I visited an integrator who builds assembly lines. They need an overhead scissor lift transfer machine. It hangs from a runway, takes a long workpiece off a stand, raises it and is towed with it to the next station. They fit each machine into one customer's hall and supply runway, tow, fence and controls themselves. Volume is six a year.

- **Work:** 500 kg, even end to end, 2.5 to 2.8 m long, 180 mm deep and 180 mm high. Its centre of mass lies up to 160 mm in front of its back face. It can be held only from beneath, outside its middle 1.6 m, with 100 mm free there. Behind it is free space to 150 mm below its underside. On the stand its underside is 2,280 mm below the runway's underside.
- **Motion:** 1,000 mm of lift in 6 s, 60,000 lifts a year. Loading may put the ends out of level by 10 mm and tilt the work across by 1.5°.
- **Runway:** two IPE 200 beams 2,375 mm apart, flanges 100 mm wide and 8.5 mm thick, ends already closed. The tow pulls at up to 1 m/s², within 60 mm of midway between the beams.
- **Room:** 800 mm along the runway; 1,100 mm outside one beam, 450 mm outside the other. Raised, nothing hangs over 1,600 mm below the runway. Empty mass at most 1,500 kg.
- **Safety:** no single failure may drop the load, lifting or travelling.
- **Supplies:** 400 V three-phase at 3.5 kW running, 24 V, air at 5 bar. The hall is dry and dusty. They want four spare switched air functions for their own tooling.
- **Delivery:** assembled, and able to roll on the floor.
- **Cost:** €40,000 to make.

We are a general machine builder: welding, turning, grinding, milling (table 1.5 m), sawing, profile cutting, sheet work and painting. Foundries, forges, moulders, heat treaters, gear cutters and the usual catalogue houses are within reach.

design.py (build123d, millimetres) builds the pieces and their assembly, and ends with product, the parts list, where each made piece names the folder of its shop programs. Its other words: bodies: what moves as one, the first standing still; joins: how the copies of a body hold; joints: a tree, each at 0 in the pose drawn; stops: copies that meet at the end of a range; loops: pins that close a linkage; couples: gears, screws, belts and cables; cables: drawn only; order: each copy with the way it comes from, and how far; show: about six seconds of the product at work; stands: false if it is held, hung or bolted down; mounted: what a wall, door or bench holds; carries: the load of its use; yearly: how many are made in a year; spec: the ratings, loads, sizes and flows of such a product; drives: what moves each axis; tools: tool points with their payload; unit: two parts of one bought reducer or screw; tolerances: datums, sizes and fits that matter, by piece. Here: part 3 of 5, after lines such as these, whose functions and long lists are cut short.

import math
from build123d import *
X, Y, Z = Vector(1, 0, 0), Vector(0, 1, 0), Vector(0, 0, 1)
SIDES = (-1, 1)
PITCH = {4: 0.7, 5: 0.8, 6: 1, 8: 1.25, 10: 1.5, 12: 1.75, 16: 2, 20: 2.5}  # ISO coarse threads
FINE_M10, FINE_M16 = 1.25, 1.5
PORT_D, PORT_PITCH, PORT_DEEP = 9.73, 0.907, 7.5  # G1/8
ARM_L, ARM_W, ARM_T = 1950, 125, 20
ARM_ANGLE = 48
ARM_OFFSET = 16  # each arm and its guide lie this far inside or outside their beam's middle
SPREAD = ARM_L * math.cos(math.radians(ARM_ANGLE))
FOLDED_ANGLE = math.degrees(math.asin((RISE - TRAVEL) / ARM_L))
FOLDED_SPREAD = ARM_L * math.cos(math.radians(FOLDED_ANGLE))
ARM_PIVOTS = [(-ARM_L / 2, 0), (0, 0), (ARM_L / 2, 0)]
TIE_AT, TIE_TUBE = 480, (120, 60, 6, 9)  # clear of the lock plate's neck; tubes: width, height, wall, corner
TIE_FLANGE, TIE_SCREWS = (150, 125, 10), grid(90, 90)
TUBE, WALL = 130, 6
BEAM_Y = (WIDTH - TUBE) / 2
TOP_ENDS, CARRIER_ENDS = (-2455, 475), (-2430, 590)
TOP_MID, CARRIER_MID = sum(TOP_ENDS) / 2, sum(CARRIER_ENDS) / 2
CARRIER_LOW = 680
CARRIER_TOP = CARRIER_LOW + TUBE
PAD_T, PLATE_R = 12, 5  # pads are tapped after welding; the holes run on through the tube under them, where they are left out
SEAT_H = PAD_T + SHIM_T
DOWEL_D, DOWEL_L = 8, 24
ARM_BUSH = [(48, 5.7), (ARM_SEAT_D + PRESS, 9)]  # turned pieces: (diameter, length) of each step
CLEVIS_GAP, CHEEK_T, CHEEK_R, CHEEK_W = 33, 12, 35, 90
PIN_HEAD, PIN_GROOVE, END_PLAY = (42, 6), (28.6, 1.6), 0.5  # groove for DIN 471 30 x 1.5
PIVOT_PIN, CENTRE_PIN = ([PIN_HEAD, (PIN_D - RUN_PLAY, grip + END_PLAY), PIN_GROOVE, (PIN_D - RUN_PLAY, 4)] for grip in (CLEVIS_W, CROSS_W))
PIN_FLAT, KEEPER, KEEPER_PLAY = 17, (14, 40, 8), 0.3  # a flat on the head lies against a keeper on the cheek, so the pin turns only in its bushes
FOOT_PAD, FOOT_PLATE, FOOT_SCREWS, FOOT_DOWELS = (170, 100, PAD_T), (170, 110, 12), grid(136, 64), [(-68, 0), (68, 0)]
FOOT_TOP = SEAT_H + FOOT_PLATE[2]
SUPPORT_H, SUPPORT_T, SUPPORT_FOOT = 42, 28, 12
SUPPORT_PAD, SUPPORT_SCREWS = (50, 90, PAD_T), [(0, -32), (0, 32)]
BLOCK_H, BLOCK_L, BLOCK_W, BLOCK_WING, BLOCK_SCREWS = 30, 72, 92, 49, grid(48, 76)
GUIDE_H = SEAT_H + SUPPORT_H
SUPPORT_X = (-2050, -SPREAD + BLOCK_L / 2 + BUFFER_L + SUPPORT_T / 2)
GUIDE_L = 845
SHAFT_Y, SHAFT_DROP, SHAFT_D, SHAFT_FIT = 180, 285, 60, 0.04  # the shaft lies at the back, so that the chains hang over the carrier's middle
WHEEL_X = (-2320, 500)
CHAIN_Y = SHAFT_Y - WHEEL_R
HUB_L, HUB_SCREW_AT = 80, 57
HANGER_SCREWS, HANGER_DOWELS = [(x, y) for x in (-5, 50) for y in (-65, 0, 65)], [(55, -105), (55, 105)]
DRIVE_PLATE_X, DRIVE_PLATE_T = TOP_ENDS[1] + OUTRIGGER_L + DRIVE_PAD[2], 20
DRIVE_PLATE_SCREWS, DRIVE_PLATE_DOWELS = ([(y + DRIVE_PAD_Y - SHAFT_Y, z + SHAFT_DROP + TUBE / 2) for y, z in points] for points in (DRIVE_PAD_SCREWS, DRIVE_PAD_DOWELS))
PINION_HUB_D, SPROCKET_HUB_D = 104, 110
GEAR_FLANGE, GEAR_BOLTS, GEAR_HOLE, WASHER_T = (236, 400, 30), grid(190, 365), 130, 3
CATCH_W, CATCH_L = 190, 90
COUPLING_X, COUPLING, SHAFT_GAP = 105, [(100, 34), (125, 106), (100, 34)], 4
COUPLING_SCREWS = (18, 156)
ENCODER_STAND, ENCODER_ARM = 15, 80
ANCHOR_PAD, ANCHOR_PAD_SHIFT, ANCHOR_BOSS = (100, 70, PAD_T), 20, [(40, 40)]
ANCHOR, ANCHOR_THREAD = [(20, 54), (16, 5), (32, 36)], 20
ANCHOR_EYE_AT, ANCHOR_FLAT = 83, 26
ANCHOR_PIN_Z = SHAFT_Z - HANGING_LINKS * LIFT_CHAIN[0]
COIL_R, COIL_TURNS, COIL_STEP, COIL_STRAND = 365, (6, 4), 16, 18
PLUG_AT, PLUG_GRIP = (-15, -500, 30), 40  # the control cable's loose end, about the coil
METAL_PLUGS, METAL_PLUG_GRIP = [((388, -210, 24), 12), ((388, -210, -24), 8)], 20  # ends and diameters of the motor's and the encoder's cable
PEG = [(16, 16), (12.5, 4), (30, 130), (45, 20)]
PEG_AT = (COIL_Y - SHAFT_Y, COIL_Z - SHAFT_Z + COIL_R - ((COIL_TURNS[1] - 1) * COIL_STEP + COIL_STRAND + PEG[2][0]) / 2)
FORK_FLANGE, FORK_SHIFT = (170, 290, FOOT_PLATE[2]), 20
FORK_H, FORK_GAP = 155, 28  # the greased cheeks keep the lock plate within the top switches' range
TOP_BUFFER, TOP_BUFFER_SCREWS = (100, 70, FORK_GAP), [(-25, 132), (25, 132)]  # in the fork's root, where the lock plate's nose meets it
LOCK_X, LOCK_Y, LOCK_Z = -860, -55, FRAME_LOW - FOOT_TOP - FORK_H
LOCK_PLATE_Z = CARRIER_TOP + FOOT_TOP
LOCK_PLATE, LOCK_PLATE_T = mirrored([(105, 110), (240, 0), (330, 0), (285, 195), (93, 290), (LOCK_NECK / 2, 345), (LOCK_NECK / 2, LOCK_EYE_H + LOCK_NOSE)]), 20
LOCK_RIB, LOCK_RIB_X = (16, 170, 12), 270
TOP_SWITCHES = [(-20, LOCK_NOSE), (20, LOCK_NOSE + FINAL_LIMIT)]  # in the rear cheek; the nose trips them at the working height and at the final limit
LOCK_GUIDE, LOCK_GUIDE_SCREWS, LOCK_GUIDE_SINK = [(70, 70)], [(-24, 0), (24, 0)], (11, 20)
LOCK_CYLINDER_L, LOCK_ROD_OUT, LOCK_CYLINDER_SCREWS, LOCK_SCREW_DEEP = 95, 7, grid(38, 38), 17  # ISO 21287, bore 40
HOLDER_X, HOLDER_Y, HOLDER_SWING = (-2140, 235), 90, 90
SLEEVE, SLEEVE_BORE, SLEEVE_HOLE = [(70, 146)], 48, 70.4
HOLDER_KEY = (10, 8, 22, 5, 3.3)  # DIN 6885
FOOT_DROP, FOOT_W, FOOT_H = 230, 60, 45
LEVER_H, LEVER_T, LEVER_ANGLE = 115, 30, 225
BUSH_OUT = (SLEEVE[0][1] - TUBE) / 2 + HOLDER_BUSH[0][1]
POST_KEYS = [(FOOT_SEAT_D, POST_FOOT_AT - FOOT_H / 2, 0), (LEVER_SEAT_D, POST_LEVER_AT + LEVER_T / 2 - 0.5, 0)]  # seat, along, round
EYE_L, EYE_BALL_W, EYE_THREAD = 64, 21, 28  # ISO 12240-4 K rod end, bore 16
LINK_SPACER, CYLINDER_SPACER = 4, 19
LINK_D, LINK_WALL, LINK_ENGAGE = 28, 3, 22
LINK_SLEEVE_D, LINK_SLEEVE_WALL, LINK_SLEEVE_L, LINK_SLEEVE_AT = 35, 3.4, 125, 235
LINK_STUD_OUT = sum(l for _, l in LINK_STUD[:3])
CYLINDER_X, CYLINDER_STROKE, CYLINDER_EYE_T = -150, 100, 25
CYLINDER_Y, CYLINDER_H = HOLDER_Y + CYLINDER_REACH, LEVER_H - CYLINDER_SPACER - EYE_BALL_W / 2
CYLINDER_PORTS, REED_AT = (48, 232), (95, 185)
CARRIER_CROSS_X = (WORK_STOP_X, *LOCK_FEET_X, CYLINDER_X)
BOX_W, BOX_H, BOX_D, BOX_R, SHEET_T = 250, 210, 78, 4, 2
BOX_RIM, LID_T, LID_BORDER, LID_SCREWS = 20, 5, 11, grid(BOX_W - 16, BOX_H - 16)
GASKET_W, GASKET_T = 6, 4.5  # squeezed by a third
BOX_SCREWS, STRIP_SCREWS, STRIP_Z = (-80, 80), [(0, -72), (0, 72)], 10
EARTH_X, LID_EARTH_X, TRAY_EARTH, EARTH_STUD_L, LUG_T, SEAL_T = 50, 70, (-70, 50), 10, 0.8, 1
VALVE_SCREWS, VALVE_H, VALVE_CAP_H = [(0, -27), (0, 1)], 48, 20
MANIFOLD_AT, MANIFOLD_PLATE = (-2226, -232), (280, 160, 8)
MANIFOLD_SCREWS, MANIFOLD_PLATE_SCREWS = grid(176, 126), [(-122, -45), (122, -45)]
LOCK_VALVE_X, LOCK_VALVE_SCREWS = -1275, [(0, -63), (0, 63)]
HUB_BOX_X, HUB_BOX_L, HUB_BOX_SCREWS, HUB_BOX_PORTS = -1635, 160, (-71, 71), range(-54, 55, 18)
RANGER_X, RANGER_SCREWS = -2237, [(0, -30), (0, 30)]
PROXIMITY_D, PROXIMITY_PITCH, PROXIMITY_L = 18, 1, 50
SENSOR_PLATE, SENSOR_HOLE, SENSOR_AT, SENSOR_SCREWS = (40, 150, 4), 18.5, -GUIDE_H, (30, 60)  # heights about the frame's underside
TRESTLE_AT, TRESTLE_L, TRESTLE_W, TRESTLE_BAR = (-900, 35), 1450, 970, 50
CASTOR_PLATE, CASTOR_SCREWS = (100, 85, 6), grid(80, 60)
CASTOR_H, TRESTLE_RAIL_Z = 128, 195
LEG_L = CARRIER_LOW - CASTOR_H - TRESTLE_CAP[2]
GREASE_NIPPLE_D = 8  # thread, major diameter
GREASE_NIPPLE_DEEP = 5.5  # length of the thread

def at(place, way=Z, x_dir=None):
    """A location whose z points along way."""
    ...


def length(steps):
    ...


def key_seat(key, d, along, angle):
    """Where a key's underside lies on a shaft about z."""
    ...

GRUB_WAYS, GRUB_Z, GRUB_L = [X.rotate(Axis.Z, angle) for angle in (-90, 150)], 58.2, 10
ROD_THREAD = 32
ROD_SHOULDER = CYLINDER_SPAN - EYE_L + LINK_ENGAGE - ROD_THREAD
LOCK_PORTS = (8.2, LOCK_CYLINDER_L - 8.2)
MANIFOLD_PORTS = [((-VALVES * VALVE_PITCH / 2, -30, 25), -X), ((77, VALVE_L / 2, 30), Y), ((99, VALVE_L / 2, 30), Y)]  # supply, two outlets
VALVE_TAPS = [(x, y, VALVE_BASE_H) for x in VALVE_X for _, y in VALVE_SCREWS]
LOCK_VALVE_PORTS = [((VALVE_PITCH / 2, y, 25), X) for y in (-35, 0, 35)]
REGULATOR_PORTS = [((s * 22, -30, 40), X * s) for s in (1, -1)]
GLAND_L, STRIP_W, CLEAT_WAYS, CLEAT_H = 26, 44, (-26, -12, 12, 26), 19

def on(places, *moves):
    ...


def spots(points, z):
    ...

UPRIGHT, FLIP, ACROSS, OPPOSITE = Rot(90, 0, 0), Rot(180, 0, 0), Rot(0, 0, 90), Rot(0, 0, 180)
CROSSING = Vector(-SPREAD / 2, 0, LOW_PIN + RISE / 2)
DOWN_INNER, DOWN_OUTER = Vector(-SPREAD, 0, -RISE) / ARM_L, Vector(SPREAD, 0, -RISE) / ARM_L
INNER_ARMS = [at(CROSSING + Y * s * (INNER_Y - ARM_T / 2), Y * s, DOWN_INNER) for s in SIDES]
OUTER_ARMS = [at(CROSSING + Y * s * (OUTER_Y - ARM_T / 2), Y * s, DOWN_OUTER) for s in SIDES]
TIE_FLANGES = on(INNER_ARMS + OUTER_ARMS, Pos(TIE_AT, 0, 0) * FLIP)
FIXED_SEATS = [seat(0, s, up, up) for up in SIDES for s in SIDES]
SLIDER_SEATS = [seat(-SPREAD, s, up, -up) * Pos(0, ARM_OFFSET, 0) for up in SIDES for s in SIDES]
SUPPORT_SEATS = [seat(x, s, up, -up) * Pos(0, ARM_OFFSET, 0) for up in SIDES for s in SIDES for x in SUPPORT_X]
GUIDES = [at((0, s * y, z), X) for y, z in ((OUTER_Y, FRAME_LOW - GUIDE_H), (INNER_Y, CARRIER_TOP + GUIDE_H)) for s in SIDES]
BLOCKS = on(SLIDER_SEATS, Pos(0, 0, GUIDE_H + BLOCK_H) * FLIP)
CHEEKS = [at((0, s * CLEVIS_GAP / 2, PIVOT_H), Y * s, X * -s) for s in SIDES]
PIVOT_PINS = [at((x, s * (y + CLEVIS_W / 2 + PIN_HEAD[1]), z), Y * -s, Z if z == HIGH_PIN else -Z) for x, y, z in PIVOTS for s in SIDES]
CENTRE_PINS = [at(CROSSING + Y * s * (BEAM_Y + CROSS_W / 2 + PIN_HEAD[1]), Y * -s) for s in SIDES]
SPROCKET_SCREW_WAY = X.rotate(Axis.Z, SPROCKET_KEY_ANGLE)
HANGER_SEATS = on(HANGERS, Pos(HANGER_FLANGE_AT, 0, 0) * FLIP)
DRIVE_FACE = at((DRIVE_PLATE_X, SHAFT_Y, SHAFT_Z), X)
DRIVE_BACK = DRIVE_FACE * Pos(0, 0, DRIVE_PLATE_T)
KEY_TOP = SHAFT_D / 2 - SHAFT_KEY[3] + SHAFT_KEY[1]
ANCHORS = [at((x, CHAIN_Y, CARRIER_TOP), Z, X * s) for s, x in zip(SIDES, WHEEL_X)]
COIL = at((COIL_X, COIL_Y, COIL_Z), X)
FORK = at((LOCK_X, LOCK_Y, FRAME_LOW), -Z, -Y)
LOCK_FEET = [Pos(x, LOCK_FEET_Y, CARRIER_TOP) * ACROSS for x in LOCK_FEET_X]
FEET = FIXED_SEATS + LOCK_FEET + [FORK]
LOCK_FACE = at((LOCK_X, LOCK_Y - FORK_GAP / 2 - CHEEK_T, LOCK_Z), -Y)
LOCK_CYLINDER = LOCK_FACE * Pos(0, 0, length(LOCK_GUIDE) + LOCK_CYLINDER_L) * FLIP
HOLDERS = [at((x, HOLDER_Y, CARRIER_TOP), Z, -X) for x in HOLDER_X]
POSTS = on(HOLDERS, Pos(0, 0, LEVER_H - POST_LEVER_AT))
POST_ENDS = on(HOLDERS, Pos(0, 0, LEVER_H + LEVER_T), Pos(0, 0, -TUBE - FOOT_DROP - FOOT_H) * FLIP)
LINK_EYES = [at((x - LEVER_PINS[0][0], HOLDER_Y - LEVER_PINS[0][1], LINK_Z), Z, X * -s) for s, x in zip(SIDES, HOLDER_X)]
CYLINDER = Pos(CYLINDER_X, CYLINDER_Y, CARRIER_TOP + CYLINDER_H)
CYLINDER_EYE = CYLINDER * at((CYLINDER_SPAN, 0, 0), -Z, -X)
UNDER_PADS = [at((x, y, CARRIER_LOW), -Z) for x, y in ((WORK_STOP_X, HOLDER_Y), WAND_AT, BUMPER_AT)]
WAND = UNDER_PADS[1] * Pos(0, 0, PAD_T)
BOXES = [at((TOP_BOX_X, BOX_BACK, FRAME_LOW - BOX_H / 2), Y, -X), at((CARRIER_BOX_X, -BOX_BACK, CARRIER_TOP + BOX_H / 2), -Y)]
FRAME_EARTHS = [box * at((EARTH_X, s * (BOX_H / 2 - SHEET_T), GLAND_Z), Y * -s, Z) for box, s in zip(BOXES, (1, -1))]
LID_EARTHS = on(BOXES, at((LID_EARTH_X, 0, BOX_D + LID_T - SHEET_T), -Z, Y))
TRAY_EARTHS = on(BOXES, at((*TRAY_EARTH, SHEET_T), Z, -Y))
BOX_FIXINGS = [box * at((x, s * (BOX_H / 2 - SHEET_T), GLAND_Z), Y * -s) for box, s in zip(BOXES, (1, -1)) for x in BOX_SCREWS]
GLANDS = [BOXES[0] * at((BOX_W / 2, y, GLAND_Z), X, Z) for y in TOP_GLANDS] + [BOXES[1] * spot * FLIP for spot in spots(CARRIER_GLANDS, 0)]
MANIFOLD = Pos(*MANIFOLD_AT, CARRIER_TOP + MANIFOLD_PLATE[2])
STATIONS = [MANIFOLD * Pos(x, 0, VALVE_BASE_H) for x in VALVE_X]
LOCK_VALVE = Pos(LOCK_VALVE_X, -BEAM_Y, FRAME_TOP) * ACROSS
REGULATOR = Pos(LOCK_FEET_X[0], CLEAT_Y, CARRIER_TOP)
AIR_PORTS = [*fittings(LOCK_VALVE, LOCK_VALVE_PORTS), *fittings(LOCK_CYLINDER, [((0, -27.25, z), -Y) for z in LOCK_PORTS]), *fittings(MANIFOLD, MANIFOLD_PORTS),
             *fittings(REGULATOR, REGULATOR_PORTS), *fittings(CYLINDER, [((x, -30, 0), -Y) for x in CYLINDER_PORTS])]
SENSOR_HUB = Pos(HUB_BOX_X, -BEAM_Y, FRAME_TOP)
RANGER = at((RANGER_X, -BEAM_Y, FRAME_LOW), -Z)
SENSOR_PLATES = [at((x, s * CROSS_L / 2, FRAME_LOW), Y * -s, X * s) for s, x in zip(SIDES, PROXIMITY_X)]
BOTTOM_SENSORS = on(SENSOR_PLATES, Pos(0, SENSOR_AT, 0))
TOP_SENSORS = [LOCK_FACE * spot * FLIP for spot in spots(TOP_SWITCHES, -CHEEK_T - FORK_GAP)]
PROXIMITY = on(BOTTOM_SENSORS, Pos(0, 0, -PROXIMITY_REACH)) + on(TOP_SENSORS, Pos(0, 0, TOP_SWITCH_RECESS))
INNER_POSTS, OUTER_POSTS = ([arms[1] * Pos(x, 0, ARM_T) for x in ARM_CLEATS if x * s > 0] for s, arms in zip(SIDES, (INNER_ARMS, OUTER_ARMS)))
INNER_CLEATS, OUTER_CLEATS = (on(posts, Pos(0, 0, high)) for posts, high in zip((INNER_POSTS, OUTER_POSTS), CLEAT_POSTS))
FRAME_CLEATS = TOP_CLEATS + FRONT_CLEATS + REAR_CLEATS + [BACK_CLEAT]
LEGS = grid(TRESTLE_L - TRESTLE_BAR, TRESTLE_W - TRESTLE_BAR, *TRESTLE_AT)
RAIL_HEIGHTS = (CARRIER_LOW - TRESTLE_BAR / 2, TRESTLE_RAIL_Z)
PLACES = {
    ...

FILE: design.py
    "Lifting chain tail": [at((x, CHAIN_Y, ANCHOR_PIN_Z), X, Z) for x in WHEEL_X],
    "Chain anchor": [Pos(x, CHAIN_Y, ANCHOR_PIN_Z - ANCHOR_EYE_AT) for x in WHEEL_X],
    "Anchor nut": on(ANCHORS, Pos(0, 0, PAD_T + length(ANCHOR_BOSS))),
    # Scissors
    "Front arm": [INNER_ARMS[0], OUTER_ARMS[0]],
    "Rear arm": [INNER_ARMS[1], OUTER_ARMS[1]],
    "Arm bush": on(INNER_ARMS + OUTER_ARMS, *spots(ARM_PIVOTS, -ARM_BUSH[0][1]), *[spot * FLIP for spot in spots(ARM_PIVOTS, ARM_T + ARM_BUSH[0][1])]),
    "Inner tie": [at(CROSSING + DOWN_INNER * TIE_AT, DOWN_INNER.cross(-Y), Y)],
    "Outer tie": [at(CROSSING + DOWN_OUTER * TIE_AT, DOWN_OUTER.cross(Y), Y)],
    "Tie flange": TIE_FLANGES,
    "Tie screw": on(TIE_FLANGES, *spots(TIE_SCREWS, TIE_FLANGE[2])),
    "Foot shim": on(FEET, Pos(0, 0, PAD_T)),
    "Foot plate": on(FEET[:-1], Pos(0, 0, SEAT_H)),
    "Foot screw": on(FEET, *spots(FOOT_SCREWS, FOOT_TOP)),
    "Dowel": on(FEET, *spots(FOOT_DOWELS, FOOT_TOP - DOWEL_L)) + on(HANGER_SEATS, *spots(HANGER_DOWELS, FOOT_TOP - DOWEL_L)) + on([DRIVE_FACE], *spots(DRIVE_PLATE_DOWELS, -DOWEL_L / 2)),
    "Fixed cheek": on(on(FIXED_SEATS, Pos(0, ARM_OFFSET, 0)), *CHEEKS),
    "Slider plate": on(SLIDER_SEATS, Pos(0, 0, GUIDE_H + BLOCK_H)),
    "Slider cheek": on(SLIDER_SEATS, *CHEEKS),
    "Slide block": BLOCKS,
    "Block screw": on(BLOCKS, *spots(BLOCK_SCREWS, BLOCK_WING)),
    "Guide shaft": on(GUIDES, Pos(0, 0, (sum(SUPPORT_X) - GUIDE_L) / 2)),
    "Support shim": on(SUPPORT_SEATS, Pos(0, 0, PAD_T)),
    "Shaft support": on(SUPPORT_SEATS, Pos(0, 0, SEAT_H)),
    "Support screw": on(SUPPORT_SEATS, *spots(SUPPORT_SCREWS, SEAT_H + SUPPORT_FOOT)),
    "Buffer": on(GUIDES, Pos(0, 0, -SPREAD + BLOCK_L / 2)),
    "Pivot pin": PIVOT_PINS,
    "Pin keeper": on(PIVOT_PINS, Pos(PIN_FLAT + KEEPER_PLAY + KEEPER[0] / 2, 0, PIN_HEAD[1] - KEEPER[2])),
    "Centre pin": CENTRE_PINS,
    "Circlip": on(PIVOT_PINS, Pos(0, 0, length(PIVOT_PIN[:2]))) + on(CENTRE_PINS, Pos(0, 0, length(CENTRE_PIN[:2]))),
    "Grease nipple": on(PIVOT_PINS + CENTRE_PINS, FLIP),
    # Carrier
    "Carrier front member": [Pos(CARRIER_MID, -BEAM_Y, CARRIER_LOW + TUBE / 2)],
    "Carrier rear member": [at((CARRIER_MID, BEAM_Y, CARRIER_LOW + TUBE / 2), Z, -X)],
    "Carrier end member": [at((x - s * TUBE / 2, 0, CARRIER_LOW + TUBE / 2), Z, Y * s) for s, x in zip(SIDES, CARRIER_ENDS)],
    "Carrier cross member": [Pos(x, 0, CARRIER_LOW + TUBE / 2) * Rot(0, 0, -90) for x in CARRIER_CROSS_X],
    "Holder member": [Pos(x, 0, CARRIER_LOW + TUBE / 2) * ACROSS for x in HOLDER_X],
    "Carrier foot pad": FIXED_SEATS[2:] + LOCK_FEET,
    "Carrier support pad": SUPPORT_SEATS[4:],
    "Anchor pad": on(ANCHORS, Pos(ANCHOR_PAD_SHIFT, 0, 0)),
    "Anchor boss": on(ANCHORS, Pos(0, 0, PAD_T)),
    "Stud pad": UNDER_PADS + [Pos(CYLINDER_X, CYLINDER_Y, CARRIER_TOP)],
    "Cylinder post": [Pos(CYLINDER_X, CYLINDER_Y, CARRIER_TOP + PAD_T)],
    "Work stop": [UNDER_PADS[0] * Pos(0, 0, PAD_T)],
    "Work stop stud": [UNDER_PADS[0] * Pos(0, 0, 50)],
    "Bumper": [UNDER_PADS[2] * Pos(0, 0, PAD_T)],
    # Fall lock
    "Lock plate": [Pos(LOCK_X, LOCK_Y + LOCK_PLATE_T / 2, LOCK_PLATE_Z) * UPRIGHT],
    "Lock rib": [at((LOCK_X + s * LOCK_RIB_X - LOCK_RIB[2] / 2, LOCK_Y - (LOCK_PLATE_T + LOCK_RIB[0]) / 2, LOCK_PLATE_Z + LOCK_RIB[1] / 2), X) for s in SIDES],
    "Fork flange": [FORK * Pos(0, FORK_SHIFT, SEAT_H)],
    "Fork cheek": [LOCK_FACE * Pos(0, 0, -CHEEK_T)],
    "Rear fork cheek": [LOCK_FACE * Pos(0, 0, -2 * CHEEK_T - FORK_GAP)],
    "Top buffer": [LOCK_FACE * Pos(0, 0, -CHEEK_T - FORK_GAP)],
    "Top buffer screw": on([LOCK_FACE], *spots(TOP_BUFFER_SCREWS, 0)),
    "Lock guide": [LOCK_FACE],
    "Lock guide screw": on([LOCK_FACE], *spots(LOCK_GUIDE_SCREWS, length(LOCK_GUIDE) - LOCK_GUIDE_SINK[1])),
    "Lock cylinder": [LOCK_CYLINDER],
    "Lock piston rod": [LOCK_CYLINDER],
    "Lock pin": [LOCK_CYLINDER * Pos(0, 0, LOCK_CYLINDER_L + LOCK_ROD_OUT)],
    "Lock cylinder screw": on([LOCK_CYLINDER * FLIP], *spots(LOCK_CYLINDER_SCREWS, 0)),
    # Holders
    "Holder sleeve": on(HOLDERS, Pos(0, 0, -(TUBE + length(SLEEVE)) / 2)),
    "Holder bush": on(HOLDERS, Pos(0, 0, BUSH_OUT) * FLIP, Pos(0, 0, -TUBE - BUSH_OUT)),
    "Holder post": POSTS,
    "Holder key": on(POSTS, *[key_seat(HOLDER_KEY, *key) for key in POST_KEYS]),
    "Holder foot": [Pos(x, HOLDER_Y, CARRIER_LOW - FOOT_DROP) for x in HOLDER_X],
    "Thrust spacer": on(HOLDERS, Pos(0, 0, BUSH_OUT)),
    "Holder lever": on(HOLDERS, Pos(0, 0, LEVER_H)),
    "Post washer": POST_ENDS,
    "Post nut": on(POST_ENDS, Pos(0, 0, 4)),
    "Rod end": LINK_EYES + [CYLINDER_EYE],
    "Rod end ball": LINK_EYES + [CYLINDER_EYE],
    "Link spacer": on(LINK_EYES, Pos(0, 0, -EYE_BALL_W / 2 - LINK_SPACER)),
    "Link screw": on(LINK_EYES, Pos(0, 0, EYE_BALL_W / 2)),
    "Link stud": on(LINK_EYES, at((EYE_L - LINK_ENGAGE, 0, 0), X)),
    "Link nut": on(LINK_EYES + [CYLINDER_EYE], at((EYE_L, 0, 0), X)),
    "Link tube": [LINK_EYES[0] * at((EYE_L - LINK_ENGAGE + LINK_STUD_OUT, 0, 0), X)],
    "Link sleeve": [LINK_EYES[0] * at((LINK_SLEEVE_AT, 0, 0), X)],
    "Holder cylinder": [CYLINDER],
    "Holder piston rod": [CYLINDER],
    "Cylinder pivot screw": [CYLINDER * Pos(0, 0, CYLINDER_EYE_T / 2)],
    "Cylinder spacer": [CYLINDER_EYE * Pos(0, 0, -EYE_BALL_W / 2 - CYLINDER_SPACER)],
    "Cylinder eye screw": [CYLINDER_EYE * Pos(0, 0, EYE_BALL_W / 2)],
    "Reed switch": [CYLINDER * at((x, 0, 0), X, -Y) for x in REED_AT],
    # Air
    "Manifold plate": [Pos(*MANIFOLD_AT, CARRIER_TOP)],
    "Manifold": [MANIFOLD],
    "Valve": STATIONS,
    "Valve coil": STATIONS,
    "Valve cap": STATIONS,
    "Valve screw": on(STATIONS, *spots(VALVE_SCREWS, VALVE_H + VALVE_CAP_H)),
    "Lock valve": [LOCK_VALVE],
    "Lock valve coil": [LOCK_VALVE],
    "Regulator": [REGULATOR],
    "Air fitting": AIR_PORTS[:3] + AIR_PORTS[5:10],
    "Speed controller": AIR_PORTS[3:5] + AIR_PORTS[10:],
    # Electrics
    "Top terminal box": BOXES[:1],
    "Carrier terminal box": BOXES[1:],
    "Box screw seal": BOX_FIXINGS,
    "Box screw": on(BOX_FIXINGS, Pos(0, 0, SEAL_T)),
    "Box lid": on(BOXES, Pos(0, 0, BOX_D)),
    "Lid gasket": on(BOXES, Pos(0, 0, BOX_D + LID_T - SHEET_T - GASKET_T)),
    "Lid screw": on(BOXES, *spots(LID_SCREWS, BOX_D + LID_T)),
    "Earth lug": [lug for lugs in zip(FRAME_EARTHS, TRAY_EARTHS, LID_EARTHS) for lug in lugs],
    "Earth screw": on(FRAME_EARTHS, Pos(0, 0, LUG_T)),
    "Earth nut": [lug * Pos(0, 0, LUG_T) for lugs in zip(TRAY_EARTHS, LID_EARTHS) for lug in lugs],
    "Terminal strip": on(BOXES, Pos(0, 0, STRIP_Z)),
    "Strip screw": on(BOXES, *spots(STRIP_SCREWS, STRIP_Z + 6)),
    "Cable gland": GLANDS,
    "Gland nut": on(GLANDS, Pos(0, 0, -SHEET_T) * FLIP),
    "Coil peg": [DRIVE_BACK * Pos(*PEG_AT, -length(PEG[:2]))],
    "Supply cable coil": [COIL],
    "Coil tie": [COIL * Rot(0, 0, angle) * Pos(COIL_R, 0, 0) * UPRIGHT for angle in (125, 185, 300)],
    "Supply plug": [COIL * at(PLUG_AT, -Y)],
    "Motor plug": [COIL * at(METAL_PLUGS[0][0], -Y)],
    "Encoder plug": [COIL * at(METAL_PLUGS[1][0], -Y)],
    "Work switch": [WAND],
    "Sensor hub": [SENSOR_HUB],
    "Distance sensor": [RANGER],
    "Sensor plate": SENSOR_PLATES,
    "Proximity switch": PROXIMITY,
    "Proximity nut": on(BOTTOM_SENSORS, Pos(0, 0, SENSOR_PLATE[2]), FLIP) + on(TOP_SENSORS, Pos(0, 0, CHEEK_T)),
    "Cleat": FRAME_CLEATS + INNER_CLEATS + OUTER_CLEATS,
    "Long cleat post": INNER_POSTS,
    "Short cleat post": OUTER_POSTS,
    "Long post screw": on(INNER_CLEATS, Pos(0, 0, CLEAT_H)),
    "Short post screw": on(OUTER_CLEATS, Pos(0, 0, CLEAT_H)),
    "Cleat screw": on(FRAME_CLEATS, Pos(0, 0, CLEAT_H)) + [SENSOR_HUB * Pos(x, 0, CLEAT_H) for x in HUB_BOX_SCREWS],
    "Top device screw": [*on([LOCK_VALVE], *spots(LOCK_VALVE_SCREWS, 6)), *on([RANGER], *spots(RANGER_SCREWS, 4)), *on(SENSOR_PLATES, *[Pos(0, h, SENSOR_PLATE[2]) for h in SENSOR_SCREWS])],
    "Carrier device screw": [*on([MANIFOLD], *spots(MANIFOLD_PLATE_SCREWS, 0), *spots(MANIFOLD_SCREWS, 6.5)), REGULATOR * Pos(0, 0, 6.5)],
    # Trestle
    "Trestle leg": [at((x, y, CARRIER_LOW - LEG_L / 2), X, Z) for x, y in LEGS],
    "Trestle long rail": [Pos(TRESTLE_AT[0], y, z) for _, y in LEGS[:2] for z in RAIL_HEIGHTS],
    "Trestle short rail": [Pos(x, TRESTLE_AT[1], z) * ACROSS for x, _ in LEGS[::2] for z in RAIL_HEIGHTS],
    "Castor plate": spots(LEGS, CASTOR_H),
    "Castor fork": spots(LEGS, CASTOR_H),
    "Castor wheel": spots(LEGS, CASTOR_H),
    "Castor screw": on(spots(LEGS, CASTOR_H), *[spot * FLIP for spot in spots(CASTOR_SCREWS, -CASTOR_PLATE[2])]),
}


def copies(piece, name):
    return [place * piece for place in PLACES[name]]


# Bill of materials; screws, studs and plain nuts go in with medium thread lock, air fittings and earth screws with sealant; earth points are masked bare

GREY, YELLOW, WHITE, SLATE, BLUE, MOTOR_GREY = "#d3dad7 paint", "#fcc92b paint", "#e9e9e4 paint", "#4f6a80 paint", "#7f9fc8 paint", "#b4b0aa paint"
BLACK, SOOT = "blackened steel", "#26262a paint"
TRACK_ROLLER = "flanged stud track roller bearing, sealed, 62 x 29, rim 74, M24 x 1.5"
BEARING_UNIT = "square-flange ball bearing, self-aligning, sealed, size 212, bore 60, 52 kN"
CATCH_UNIT = "overspeed safety catch for winding shafts, with self-aligning ball bearing 52 kN and trip contact, bore 60, for 2200 N m of load, locks at 20 rpm"
GEARMOTOR_UNIT = "gear motor 3 kW 400 V 1430 rpm, with thermal protector, EMC gland, helical gearbox 83:1 and spring-applied brake 32 N m 24 V"
ENCODER_UNIT = "absolute encoder 58 mm, hollow shaft 12 with clamp ring, SSI, 24 V"
ROD_END_UNIT = "female rod end M16 x 1.5, right-hand, bore 16, 28.5 kN"
HOLDER_CYLINDER_UNIT = "round air cylinder 50 x 100, rear eye, cushioned, 980 N at 5 bar, two reed switches, each with its band clip"
LOCK_CYLINDER_UNIT = "compact air cylinder 40 x 50, outside thread M10 x 1.25, with position switch"
MANIFOLD_UNIT = "manifold of five pneumatic solenoid valves 5/3, closed middle, 24 V DC 2 W, with pressure switch and multi-pin plug"
LOCK_VALVE_UNIT = "pneumatic solenoid valve 5/2, G1/8, 24 V DC 2 W"
CASTOR_UNIT = "heavy-duty swivel castor with brake, 100 x 38 cast nylon, plate 100 x 85, 700 kg"


def thread(male, d, pitch, start, way, long):
    return {"male": male, "d": d, "pitch": pitch, "from": list(Vector(start)), "to": list(Vector(start) + way * long)}


def ports(mouths):
    return [thread(False, PORT_D, PORT_PITCH, place, -way, PORT_DEEP) for place, way in mouths]


def made(folder, finish, material="mild steel S235", *threads):
    return {"folder": folder, "material": material, "finish": finish} | ({"threads": threads} if threads else {})


def bought(name, material, finish, grams, *threads):
    return {"bought": name, "material": material, "finish": finish, "grams": grams} | ({"threads": threads} if threads else {})


def standard(name):
    return {"bought": name, "finish": BLACK}


def set_screw_thread(way, z, hub_d):
    return thread(False, 12, 1.75, way * (KEY_TOP + 1) + Z * z, way, hub_d / 2 - KEY_TOP - 1)


BOX_THREADS = [*[thread(False, 5, 0.8, (x, y, BOX_D), -Z, 9) for x, y in LID_SCREWS], *[thread(False, 4, 0.7, (x, y, STRIP_Z), -Z, 7.5) for x, y in STRIP_SCREWS],
               thread(True, 5, 0.8, (*TRAY_EARTH, SHEET_T), Z, EARTH_STUD_L)]
PIECES = {
    "Top front member": made("top_front_member", GREY),
    "Top rear member": made("top_rear_member", GREY),
    "Top end member": made("end_member", GREY),
    "Top cross member": made("cross_member", GREY),
    "Top foot pad": made("foot_pad", GREY),
    "Top support pad": made("support_pad", GREY),
    "Hanger pad": made("hanger_pad", GREY),
    "Trolley pad": made("trolley_pad", GREY),
    "Tow pad": made("foot_pad", GREY),
    "Outrigger": made("outrigger", GREY),
    "Drive pad": made("drive_pad", GREY),
    "Trolley block": made("trolley_block", GREY),
    "Trolley block screw": standard("ISO4762 M10x50"),
    "Trolley cheek": made("trolley_cheek", GREY),
    "Trolley cheek screw": standard("ISO4762 M16x45"),
    "Track roller stud": bought(TRACK_ROLLER, "bearing steel", BLACK, 350, thread(True, 24, 1.5, (0, 0, -25), -Z, 25)),
    "Track roller": bought(TRACK_ROLLER, "bearing steel", BLACK, 510),
    "Track roller nut": standard("ISO4035 M24x1.5"),
    "Hanger flange": made("hanger_flange", GREY),
    "Hanger plate": made("hanger_plate", GREY),
    "Hanger gusset": made("hanger_gusset", GREY),
    "Hanger screw": standard("ISO4762 M10x25"),
    "Bearing housing": bought(BEARING_UNIT, "cast iron", SLATE, 2900),
    "Bearing outer ring": bought(BEARING_UNIT, "bearing steel", "bright steel", 770),
    "Bearing inner ring": bought(BEARING_UNIT, "bearing steel", "bright steel", 760, *[thread(False, 10, 1.5, way * SHAFT_D / 2 + Z * GRUB_Z, way, 8) for way in GRUB_WAYS]),
    "Bearing grub screw": standard("ISO4026 M10x10"),
    "Bearing washer": {"bought": "ISO7089 M16"},
    "Bearing screw": standard("ISO4017 M16x40"),
    "Drive plate": made("drive_plate", GREY, "mild steel S235", thread(False, 16, 2, PEG_AT, Z, DRIVE_PLATE_T)),
    "Drive plate washer": {"bought": "ISO7089 M16"},
    "Drive plate screw": standard("ISO4762 M16x40"),
    "Drive shaft": made("drive_shaft", BLACK, "alloy steel 42CrMo4"),
    "Coupling": bought("gear coupling, one rigid and one flexing half, 1 degree, bores 60, keyways 18, 2800 N m", "steel", BLACK, 10000, *[set_screw_thread(X, z, COUPLING[0][0]) for z in COUPLING_SCREWS]),
    "Line shaft": bought("keyed shafting 60 h8 x 2500, keyway DIN 6885 18 x 7 full length, steel C45", "steel C45", SOOT, 53200),
    "Lifting wheel": made("lifting_wheel", SLATE, "structural steel S355"),
    "Wheel hub": made("wheel_hub", SLATE, "structural steel S355"),
    "Lug bush": bought("hardened bush DIN 179 8.5 x 15 x 25", "steel", BLACK, 24),
    "Shaft key": bought("parallel key DIN6885 A 18 x 11 x 80, steel C45", "steel C45", "bright steel", 118),
    "Hub set screw": standard("ISO4026 M12x20"),
    "Shaft sprocket": bought("duplex sprocket ANSI 100-2, 25 teeth, hardened, bore 60, two keyways 18", "steel C45", BLACK, 14500, set_screw_thread(SPROCKET_SCREW_WAY, HUB_SCREW_AT, SPROCKET_HUB_D)),
    "Motor sprocket": bought("duplex sprocket ANSI 100-2, 14 teeth, hardened, bore 60, two keyways 18", "steel C45", BLACK, 5200, set_screw_thread(X, HUB_SCREW_AT, PINION_HUB_D)),
    "Drive chain": bought("duplex roller chain ANSI 100-2, 31.75 pitch, 34 pitches, oil-filled sintered bushes, breaks at 177 kN", "steel", BLACK, 8400),
    "Safety catch housing": bought(CATCH_UNIT, "cast iron", SLATE, 15000, thread(False, 6, 1, (ENCODER_ARM, 0, CATCH_L), -Z, 12)),
    "Safety catch hub": bought(CATCH_UNIT, "bearing steel", "bright steel", 5700),
    "Safety catch screw": standard("ISO4762 M16x110"),
    "Jack block": made("jack_block", GREY),
    "Jack screw": standard("ISO4017 M12x65"),
    "Jack nut": standard("ISO4032 M12"),
    "Gear case": bought(GEARMOTOR_UNIT, "cast iron", MOTOR_GREY, 46000, *[thread(False, 16, 2, (x, y, 0), Z, GEAR_FLANGE[2]) for x, y in GEAR_BOLTS]),
    "Gear output shaft": bought(GEARMOTOR_UNIT, "steel", "bright steel", 7300),
    "Motor stator": bought(GEARMOTOR_UNIT, "aluminium", MOTOR_GREY, 19000),
    "Motor rotor": bought(GEARMOTOR_UNIT, "steel", "bright steel", 9500),
    "Motor brake": bought(GEARMOTOR_UNIT, "steel", BLACK, 5000),
    "Fan cowl": bought(GEARMOTOR_UNIT, "steel", MOTOR_GREY, 1200),
    "Gearmotor washer": {"bought": "ISO7089 M16"},
    "Gearmotor screw": standard("ISO4762 M16x45"),
    "Encoder": bought(ENCODER_UNIT, "aluminium", "black paint", 300),
    "Encoder hub": bought(ENCODER_UNIT, "stainless steel", "bright steel", 60),
    "Encoder spacer": bought("spacer sleeve 6.4 x 14 x 15", "aluminium", "aluminium", 5),
    "Encoder screw": standard("ISO4762 M6x25"),
    "Lifting chain head": bought("roller chain 16B-1, 60 kN, one length of 57 pitches: its upper end, with a connecting link", "steel", BLACK, 210),
    "Lifting chain tail": bought("roller chain 16B-1, 60 kN, one length of 57 pitches: its lower end, with a connecting link", "steel", BLACK, 780),
    "Chain anchor": made("chain_anchor", BLACK, "alloy steel 42CrMo4", thread(True, 20, 2.5, (0, 0, 0), Z, ANCHOR[0][1])),
    "Anchor nut": standard("ISO4035 M20"),
    "Front arm": made("front_arm", GREY, "structural steel S355"),
    "Rear arm": made("rear_arm", GREY, "structural steel S355"),
    "Arm bush": made("arm_bush", "bronze", "phosphor bronze"),
    "Inner tie": made("inner_tie", GREY, "structural steel S355"),
    "Outer tie": made("outer_tie", GREY, "structural steel S355"),
    "Tie flange": made("tie_flange", GREY),
    "Tie screw": standard("ISO4762 M12x30"),
    "Foot plate": made("foot_plate", GREY, "structural steel S355"),
    "Foot shim": made("foot_shim", "zinc steel", "galvanised steel DX51D"),
    "Foot screw": standard("ISO4762 M10x25"),
    "Dowel": {"bought": "ISO2338 8x24"},
    "Fixed cheek": made("fixed_cheek", GREY),
    "Slider plate": made("slider_plate", GREY),
    "Slider cheek": made("slider_cheek", GREY),

    "Slide block": bought("housed plain bush 30, self-lubricating bronze with graphite plugs, wipers, block 92 x 72 x 59.5, 15 kN", "aluminium", "aluminium", 1000),
    "Block screw": standard("ISO4762 M6x60"),
    "Guide shaft": made("guide_shaft", "bright steel", "hardened shaft steel"),
    "Shaft support": bought("shaft support SK30, slit, with clamp screw", "aluminium", BLUE, 270),
    "Support shim": made("support_shim", "zinc steel", "galvanised steel DX51D"),
    "Support screw": standard("ISO4762 M8x25"),
    "Buffer": bought("urethane buffer ring 29 x 48 x 15, 90 Shore A", "rubber", "black rubber", 20),
    "Pin keeper": made("pin_keeper", GREY),
    "Pivot pin": made("pivot_pin", BLACK, "alloy steel 42CrMo4"),
    "Centre pin": made("centre_pin", BLACK, "alloy steel 42CrMo4"),
    "Circlip": bought("shaft circlip DIN 471 30 x 1.5, groove 28.6 x 1.6", "spring steel", BLACK, 3.2) | {"flexible": True},
    "Grease nipple": bought("grease nipple M8, DIN 71412 A, straight", "zinc steel", "zinc steel", 4.6, thread(True, GREASE_NIPPLE_D, PITCH[GREASE_NIPPLE_D], (0, 0, 0), -Z, GREASE_NIPPLE_DEEP)),
    "Carrier front member": made("carrier_front_member", YELLOW),
    "Carrier rear member": made("carrier_rear_member", YELLOW),
    "Carrier end member": made("end_member", YELLOW),
    "Carrier cross member": made("cross_member", YELLOW),
    "Holder member": made("holder_member", YELLOW),
    "Carrier foot pad": made("foot_pad", YELLOW),
    "Carrier support pad": made("support_pad", YELLOW),
    "Anchor pad": made("anchor_pad", YELLOW),
    "Anchor boss": made("anchor_boss", YELLOW, "structural steel S355", thread(False, 20, 2.5, (0, 0, 0), Z, length(ANCHOR_BOSS))),
    "Stud pad": made("stud_pad", YELLOW),
    "Cylinder post": made("cylinder_post", YELLOW),
    "Work stop": made("work_stop", "#f08a24 plastic", "acetal (POM)"),
    "Work stop stud": standard("ROD M12x50"),
    "Bumper": bought("rubber bumper 32 x 18, stud M12", "rubber", "black rubber", 35, thread(True, 12, 1.75, (0, 0, 0), -Z, 10)),
    "Lock plate": made("lock_plate", GREY, "structural steel S355"),
    "Lock rib": made("lock_rib", GREY),
    "Fork flange": made("fork_flange", GREY),
    "Fork cheek": made("fork_cheek", GREY),
    "Rear fork cheek": made("rear_fork_cheek", GREY, "mild steel S235", *[thread(False, PROXIMITY_D, PROXIMITY_PITCH, place, Z, CHEEK_T) for place in TOP_SWITCHES]),
    "Top buffer": bought("urethane buffer block 100 x 70 x 28, 90 Shore A, two holes 9", "rubber", "black rubber", 245),
    "Top buffer screw": standard("ISO4762 M8x55"),
    "Lock guide": made("lock_guide", GREY, "steel C45"),
    "Lock guide screw": standard("ISO4762 M6x60"),
    "Lock cylinder": bought(LOCK_CYLINDER_UNIT, "aluminium", "aluminium", 453, *ports([((0, -27.25, z), -Y) for z in LOCK_PORTS])),
    "Lock piston rod": bought(LOCK_CYLINDER_UNIT, "stainless steel", "chrome", 110, thread(True, 10, FINE_M10, (0, 0, LOCK_CYLINDER_L + LOCK_ROD_OUT), Z, 19)),
    "Lock pin": made("lock_pin", BLACK, "alloy steel 42CrMo4"),
    "Lock cylinder screw": standard("ISO4762 M5x110"),
    "Holder sleeve": made("holder_sleeve", YELLOW, "structural steel S355"),
    "Holder bush": made("holder_bush", "bronze", "phosphor bronze"),
    "Holder post": made("holder_post", BLACK, "alloy steel 42CrMo4"),
    "Holder key": bought("parallel key DIN6885 A 10 x 8 x 22, steel C45", "steel C45", "bright steel", 12),
    "Holder foot": made("holder_foot", YELLOW, "structural steel S355"),
    "Thrust spacer": made("thrust_spacer", BLACK, "steel C45"),
    "Holder lever": made("holder_lever", BLACK, "structural steel S355"),
    "Post washer": bought("large washer ISO 7093 M20, 21 x 60 x 4", "zinc steel", "zinc steel", 78),
    "Post nut": {"bought": "ISO7040 M20"},  # tightened to 120 N m
    "Rod end": bought(ROD_END_UNIT, "steel", BLACK, 170, thread(False, 16, FINE_M16, (EYE_L, 0, 0), -X, EYE_THREAD)),
    "Rod end ball": bought(ROD_END_UNIT, "bearing steel", "chrome", 55),
    "Link spacer": bought("spacer sleeve 16.2 x 22 x 4", "steel", "zinc steel", 5),
    "Link screw": standard("ISO4762 M16x50"),
    "Link stud": made("link_stud", WHITE),
    "Link nut": standard("ISO4035 M16x1.5"),
    "Link tube": made("link_tube", WHITE, "structural steel S355"),
    "Link sleeve": made("link_sleeve", WHITE, "structural steel S355"),
    "Holder cylinder": bought(HOLDER_CYLINDER_UNIT, "aluminium", "aluminium", 1150, *ports([((x, -30, 0), -Y) for x in CYLINDER_PORTS])),
    "Holder piston rod": bought(HOLDER_CYLINDER_UNIT, "stainless steel", "chrome", 620, thread(True, 16, FINE_M16, (ROD_SHOULDER, 0, 0), X, ROD_THREAD)),
    "Cylinder pivot screw": bought("shoulder screw ISO 7379 16 x 25, M12", "steel", BLACK, 90, thread(True, 12, 1.75, (0, 0, -CYLINDER_EYE_T), -Z, 18)),
    "Cylinder spacer": bought("spacer sleeve 16.2 x 22 x 19", "steel", "zinc steel", 26),
    "Cylinder eye screw": standard("ISO4017 M16x65"),
    "Reed switch": bought(HOLDER_CYLINDER_UNIT, "pa6", "black plastic", 25),
    "Manifold plate": made("manifold_plate", GREY),
    "Manifold": bought(MANIFOLD_UNIT, "aluminium", "#d8d0c8 paint", 2400, *ports(MANIFOLD_PORTS), *[thread(False, 4, 0.7, place, -Z, 10) for place in VALVE_TAPS]),
    "Valve": bought(MANIFOLD_UNIT, "aluminium", WHITE, 380),
    "Valve coil": bought(MANIFOLD_UNIT, "pa6", "black plastic", 12),
    "Valve cap": bought(MANIFOLD_UNIT, "pa6", "#2a55a8 plastic", 25),
    "Valve screw": standard("ISO4762 M4x75"),
    "Lock valve": bought(LOCK_VALVE_UNIT, "aluminium", WHITE, 380, *ports(LOCK_VALVE_PORTS)),
    "Lock valve coil": bought(LOCK_VALVE_UNIT, "pa6", "#2a55a8 plastic", 110),
    "Regulator": bought("air pressure regulator G1/8 with gauge and foot, 0.5 to 8 bar", "aluminium", WHITE, 320, *ports(REGULATOR_PORTS)),
    "Air fitting": bought("push-in fitting G1/8, 8 mm tube, 10 bar", "brass", "brass", 14, thread(True, PORT_D, PORT_PITCH, (0, 0, 0), -Z, 6)),
    "Speed controller": bought("push-in fitting G1/8, 8 mm tube, with one-way exhaust throttle and lock nut", "brass", "brass", 22, thread(True, PORT_D, PORT_PITCH, (0, 0, 0), -Z, 6)),
    "Top terminal box": bought("steel terminal box 250 x 210 x 80, seam-welded, IP66, with earth stud, five gland holes in a wall", "steel", GREY, 2300, *BOX_THREADS),
    "Carrier terminal box": bought("steel terminal box 250 x 210 x 80, seam-welded, IP66, with earth stud, five gland holes in the back", "steel", GREY, 2300, *BOX_THREADS),
    "Box screw seal": bought("bonded seal M6, 6.7 x 11 x 1, nitrile, 400 bar", "zinc steel", "zinc steel", 0.4),
    "Box screw": standard("ISO4762 M6x12"),
    "Box lid": bought("lid 250 x 210 of the terminal box, with earth stud", "steel", GREY, 1050, thread(True, 5, 0.8, (LID_EARTH_X, 0, LID_T - SHEET_T), -Z, EARTH_STUD_L)),
    "Lid gasket": bought("polyurethane foam gasket 6 x 4.5, comes bonded in the lid", "foam", "black rubber", 7),
    "Lid screw": {"bought": "ISO4762 M5x12"},
    "Earth lug": bought("ring lug M5 for 2.5 mm2, crimped, tinned", "copper", "tin", 1.2),
    "Earth screw": standard("ISO4762 M5x10"),
    "Earth nut": {"bought": "ISO4032 M5"},
    "Terminal strip": bought("terminal strip, 20 double-deck screw terminals 2.5 mm2, 500 V 24 A, with earth terminal, on 35 mm rail", "pa6", "grey plastic", 380),
    "Strip screw": standard("ISO4762 M4x12"),
    "Cable gland": bought("cable gland M20 x 1.5, cable 5 to 12 mm, nylon, IP68", "pa6", "light grey plastic", 12, thread(True, 20, 1.5, (0, 0, 0), -Z, 9)),
    "Gland nut": bought("gland locknut M20 x 1.5", "pa6", "light grey plastic", 2, thread(False, 20, 1.5, (0, 0, 0), Z, 6)),
    "Coil peg": made("coil_peg", GREY, "mild steel S235", thread(True, 16, 2, (0, 0, 0), Z, PEG[0][1])),
    "Supply cable coil": bought("trailing lines, 14 m coiled: screened motor cable 4G1.5 + 2 x 2 x 0.75, screened encoder cable 4 x 2 x 0.25 in twisted pairs, control cable 30 x 0.25, two air hoses", "rubber", "black rubber", 11000),
    "Coil tie": bought("cable tie 13 x 400, nylon", "pa6", "white plastic", 9),
    "Supply plug": bought("keyed round plug, 37 crimp contacts 5 A, for 24 V and signals, with cable clamp", "pa6", "white plastic", 110),
    "Motor plug": bought("keyed power plug M23, 8 crimp contacts, 630 V 20 A, leading earth, metal shell with all-round screen clamp", "brass", "nickel", 140),
    "Encoder plug": bought("keyed signal plug M23, 12 crimp contacts, metal shell with all-round screen clamp", "brass", "nickel", 120),
    "Work switch": bought("limit switch with spring wand, 24 V 2 A, stud M12", "aluminium", "#2a2c34 paint", 330, thread(True, 12, 1.75, (0, 0, 0), -Z, 11)),
    "Sensor hub": bought("sensor and actuator distributor, seven M12 sockets with plugs, 24 V 4 A", "pa6", "light grey plastic", 240),
    "Distance sensor": bought("laser distance sensor 0.2 to 3 m, 24 V 2 W, M12 plug", "pa6", "#f2a878 plastic", 110),
    "Sensor plate": made("sensor_plate", GREY),
    "Proximity switch": bought("inductive proximity switch M18, flush, 12 mm, normally closed, 24 V, M12 plug", "brass", "nickel", 55, thread(True, PROXIMITY_D, PROXIMITY_PITCH, (0, 0, 0), Z, PROXIMITY_L)),
    "Proximity nut": bought("sensor nut M18 x 1", "brass", "nickel", 8, thread(False, 18, 1, (0, 0, 0), Z, 4)),
    "Cleat": bought("cable and hose cleat, four ways to 12 mm, M6", "pa6", "black plastic", 14),
    "Cleat screw": standard("ISO4762 M6x25"),
    "Long cleat post": bought("spacer sleeve 6.4 x 16 x 52", "aluminium", "aluminium", 24),
    "Short cleat post": bought("spacer sleeve 6.4 x 16 x 20", "aluminium", "aluminium", 9),
    "Long post screw": standard("ISO4762 M6x80"),
    "Short post screw": standard("ISO4762 M6x50"),
    "Top device screw": standard("ISO4762 M6x12"),
    "Carrier device screw": standard("ISO4762 M6x14"),
    "Trestle leg": made("trestle_leg", WHITE),
    "Trestle long rail": made("trestle_long_rail", WHITE),
    "Trestle short rail": made("trestle_short_rail", WHITE),
    "Castor plate": made("castor_plate", WHITE),
    "Castor fork": bought(CASTOR_UNIT, "zinc steel", "zinc steel", 1400),
    "Castor wheel": bought(CASTOR_UNIT, "pa6", "#e2d8c4 plastic", 400),
    "Castor screw": {"bought": "ISO4762 M8x16"},
}


def some(name, *numbers):
    return [f"{name}-{n}" for n in numbers]


def run(name, first, last):
    return some(name, *range(first, last + 1))


def every(*names):
    return [copy for name in names for copy in run(name, 1, len(PLACES[name]))]


def share(name, k, of):
    """The k-th of so many equal shares of a piece's copies, counted from 1."""
    each = len(PLACES[name]) // of
    return run(name, (k - 1) * each + 1, k * each)


def place_of(copy):
    name, _, number = copy.rpartition("-")
    return PLACES[name][int(number) - 1]


def point(place, *local):
    return (place * Pos(*local)).position


def heading(place, way=Z):
    return point(place, *way) - place.position


# What moves as one

SLIDERS = ["upper front slider", "upper rear slider", "lower front slider", "lower rear slider"]
HOLDER_PIECES = ("Holder post", "Holder key", "Holder foot", "Thrust spacer", "Holder lever", "Post washer", "Post nut", "Link spacer", "Link screw")


def pin_set(*numbers):
    return [f"{name}-{n}" for n in numbers for name in ("Pivot pin", "Pin keeper", "Circlip", "Grease nipple")]


def arm_set(k):
    return [copy for name in ("Front arm", "Rear arm", "Arm bush", "Tie flange", "Tie screw") for copy in share(name, k, 2)] + some("Cleat", 8 + 2 * k, 9 + 2 * k)


BODIES = {
    "top frame": ["Top front member-1"],
    "lift shaft": every("Drive shaft", "Coupling", "Line shaft", "Lifting wheel", "Wheel hub", "Lug bush", "Shaft sprocket", "Safety catch hub", "Bearing inner ring", "Bearing grub screw", "Encoder hub", "Lifting chain head")
    + run("Shaft key", 1, 7) + run("Hub set screw", 1, 5),
    "gear output": ["Gear output shaft-1", "Motor sprocket-1", "Shaft key-8", "Shaft key-9", "Hub set screw-6"],
    "motor rotor": ["Motor rotor-1"],
    "carrier": every("Carrier front member", "Carrier rear member", "Carrier end member", "Carrier cross member", "Holder member", "Carrier foot pad", "Carrier support pad", "Anchor pad",
                     "Anchor boss", "Chain anchor", "Anchor nut", "Lifting chain tail", "Stud pad", "Cylinder post", "Cylinder pivot screw", "Work stop", "Work stop stud", "Work switch", "Bumper",
                     "Lock plate", "Lock rib", "Holder sleeve", "Holder bush", "Manifold plate", "Manifold", "Valve", "Valve coil", "Valve cap", "Valve screw", "Regulator", "Carrier terminal box", "Carrier device screw")
    + [copy for name in ("Fixed cheek", "Guide shaft", "Shaft support", "Support screw", "Support shim", "Buffer", "Box screw", "Box lid", "Lid screw", "Terminal strip", "Strip screw",
                         "Box screw seal", "Lid gasket", "Earth screw", "Earth lug", "Earth nut") for copy in share(name, 2, 2)] + run("Foot shim", 3, 6) + run("Dowel", 5, 12)
    + run("Foot plate", 3, 6) + run("Foot screw", 9, 24) + pin_set(3, 4) + run("Air fitting", 4, 8) + run("Cable gland", 6, 10) + run("Gland nut", 6, 10) + run("Cleat", 3, 8) + run("Cleat screw", 3, 8),
    "inner arms": arm_set(1) + every("Inner tie", "Long cleat post", "Long post screw"),
    "outer arms": arm_set(2) + every("Outer tie", "Short cleat post", "Short post screw", "Centre pin") + some("Circlip", 9, 10) + some("Grease nipple", 9, 10),
    **{body: [copy for name in ("Slide block", "Block screw", "Slider plate", "Slider cheek") for copy in share(name, k, 4)] + pin_set(4 + k) for k, body in enumerate(SLIDERS, 1)},
    "left holder": [copy for name in HOLDER_PIECES for copy in share(name, 1, 2)] + ["Rod end ball-1"],
    "right holder": [copy for name in HOLDER_PIECES for copy in share(name, 2, 2)] + some("Rod end ball", 2, 3) + every("Cylinder spacer", "Cylinder eye screw"),
    "holder link": every("Link tube", "Link sleeve", "Link stud") + some("Link nut", 1, 2) + some("Rod end", 1, 2),
    "holder cylinder": every("Holder cylinder", "Reed switch") + some("Speed controller", 3, 4),
    "holder piston": ["Holder piston rod-1", "Rod end-3", "Link nut-3"],
    "lock pin": every("Lock piston rod", "Lock pin"),
    **{f"track roller {k}": [copy] for k, copy in enumerate(every("Track roller"), 1)},
}


# Joins; all welds are MIG fillets or butts

def each_to_each(firsts, seconds, how="weld"):
    return [[a, b, how] for a in firsts for b in seconds]


def in_pairs(firsts, seconds, how="weld"):
    """Deals the firsts out evenly among the seconds."""
    return [[a, seconds[k * len(seconds) // len(firsts)], how] for k, a in enumerate(firsts)]


TOP_SIDES, CARRIER_SIDES = every("Top front member", "Top rear member"), every("Carrier front member", "Carrier rear member")
ARMS = ["Front arm-1", "Rear arm-1", "Front arm-2", "Rear arm-2"]
JOINS = [
    *each_to_each(every("Top end member", "Top cross member"), TOP_SIDES),
    *in_pairs(some("Top foot pad", 1, 2), TOP_SIDES),
    *in_pairs(every("Top support pad"), TOP_SIDES),
    *in_pairs(some("Trolley pad", 1, 3, 2, 4), TOP_SIDES),
    *in_pairs(every("Trolley pad"), some("Top cross member", 1, 5)),
    *each_to_each(["Top foot pad-3", "Tow pad-1"], ["Top cross member-3"]),
    *in_pairs(every("Hanger pad"), every("Top end member")),
    *each_to_each(every("Hanger pad"), ["Top rear member-1"]),
    *each_to_each(every("Outrigger"), ["Top end member-2", "Drive pad-1"]),
    ["Hanger pad-2", "Outrigger-2", "weld"],
    *each_to_each(every("Jack block"), ["Drive plate-1"]),
    *in_pairs(every("Dowel"), some("Top foot pad", 1, 2) + every("Carrier foot pad") + ["Top foot pad-3"] + every("Hanger pad", "Drive pad"), "press"),
    *in_pairs(every("Hanger plate"), every("Hanger flange")),
    *in_pairs(every("Hanger gusset"), every("Hanger flange")),
    *in_pairs(every("Hanger gusset"), every("Hanger plate")),
    *each_to_each(every("Fork cheek", "Rear fork cheek"), ["Fork flange-1"]),
    *in_pairs(every("Lifting wheel"), every("Wheel hub")),
    *in_pairs(every("Lug bush"), every("Lifting wheel"), "press"),
    ["Encoder hub-1", "Drive shaft-1", "clamp"],
    *in_pairs(every("Lifting chain head"), every("Lug bush"), "linked"),
    *in_pairs(every("Lifting chain tail"), every("Chain anchor"), "linked"),
    *in_pairs(every("Arm bush"), ARMS, "press"),
    *in_pairs(every("Tie flange"), every("Inner tie", "Outer tie")),
    *in_pairs(every("Fixed cheek"), run("Foot plate", 1, 4)),
    *in_pairs(every("Slider cheek"), every("Slider plate")),
    *in_pairs(every("Pin keeper"), some("Fixed cheek", 1, 3, 6, 8) + some("Slider cheek", 2, 4, 5, 7)),
    *in_pairs(every("Shaft support"), every("Guide shaft"), "clamp"),
    *in_pairs(every("Buffer"), every("Guide shaft"), "press"),
    *each_to_each(every("Carrier end member", "Carrier cross member", "Holder member"), CARRIER_SIDES),
    *in_pairs(every("Carrier foot pad"), CARRIER_SIDES + some("Carrier cross member", 2, 3)),
    *in_pairs(every("Carrier support pad"), CARRIER_SIDES),
    *in_pairs(every("Anchor pad"), every("Carrier end member")),
    *in_pairs(every("Anchor boss"), every("Anchor pad")),
    *in_pairs(every("Stud pad"), [*some("Carrier cross member", 1, 3), "Carrier end member-1", "Carrier cross member-4"]),
    ["Cylinder post-1", "Stud pad-4", "weld"],
    *each_to_each(["Lock plate-1"], some("Foot plate", 5, 6)),
    *each_to_each(every("Lock rib"), ["Lock plate-1"]),
    *in_pairs(every("Holder sleeve"), every("Holder member")),
    *in_pairs(every("Holder bush"), every("Holder sleeve"), "press"),
    *each_to_each(every("Link stud", "Link sleeve"), ["Link tube-1"]),
    *each_to_each(every("Reed switch"), ["Holder cylinder-1"], "clamp"),
    *in_pairs(every("Lid gasket"), every("Box lid"), "glue"),
    ["Supply cable coil-1", "Coil peg-1", "rests"],
    # Each cable's contacts are crimped, and its plug's clamp grips the sheath; the hoses' two couplings are left out
    *each_to_each(every("Supply plug", "Motor plug", "Encoder plug"), ["Supply cable coil-1"], "crimp"),
    *each_to_each(every("Coil tie"), ["Supply cable coil-1"], "tie"),
    *[join for k in (1, 2) for join in each_to_each(share("Trestle long rail", k, 2), some("Trestle leg", k, k + 2)) + each_to_each(share("Trestle short rail", k, 2), share("Trestle leg", k, 2))],
    *in_pairs(every("Castor plate"), every("Trestle leg")),
]


# Axes

def joint(name, kind, parent, place, axis, span=None, moves=None):
    return {"name": name, "type": kind, "on": parent, "moves": moves or name, "at": list(Vector(place)), "axis": list(axis)} | ({"range": span} if span else {})


def loop(first, second, place, axis):
    return {"between": [first, second], "at": list(Vector(place)), "axis": list(axis)}


FOLD, SLIDE = ARM_ANGLE - FOLDED_ANGLE, FOLDED_SPREAD - SPREAD
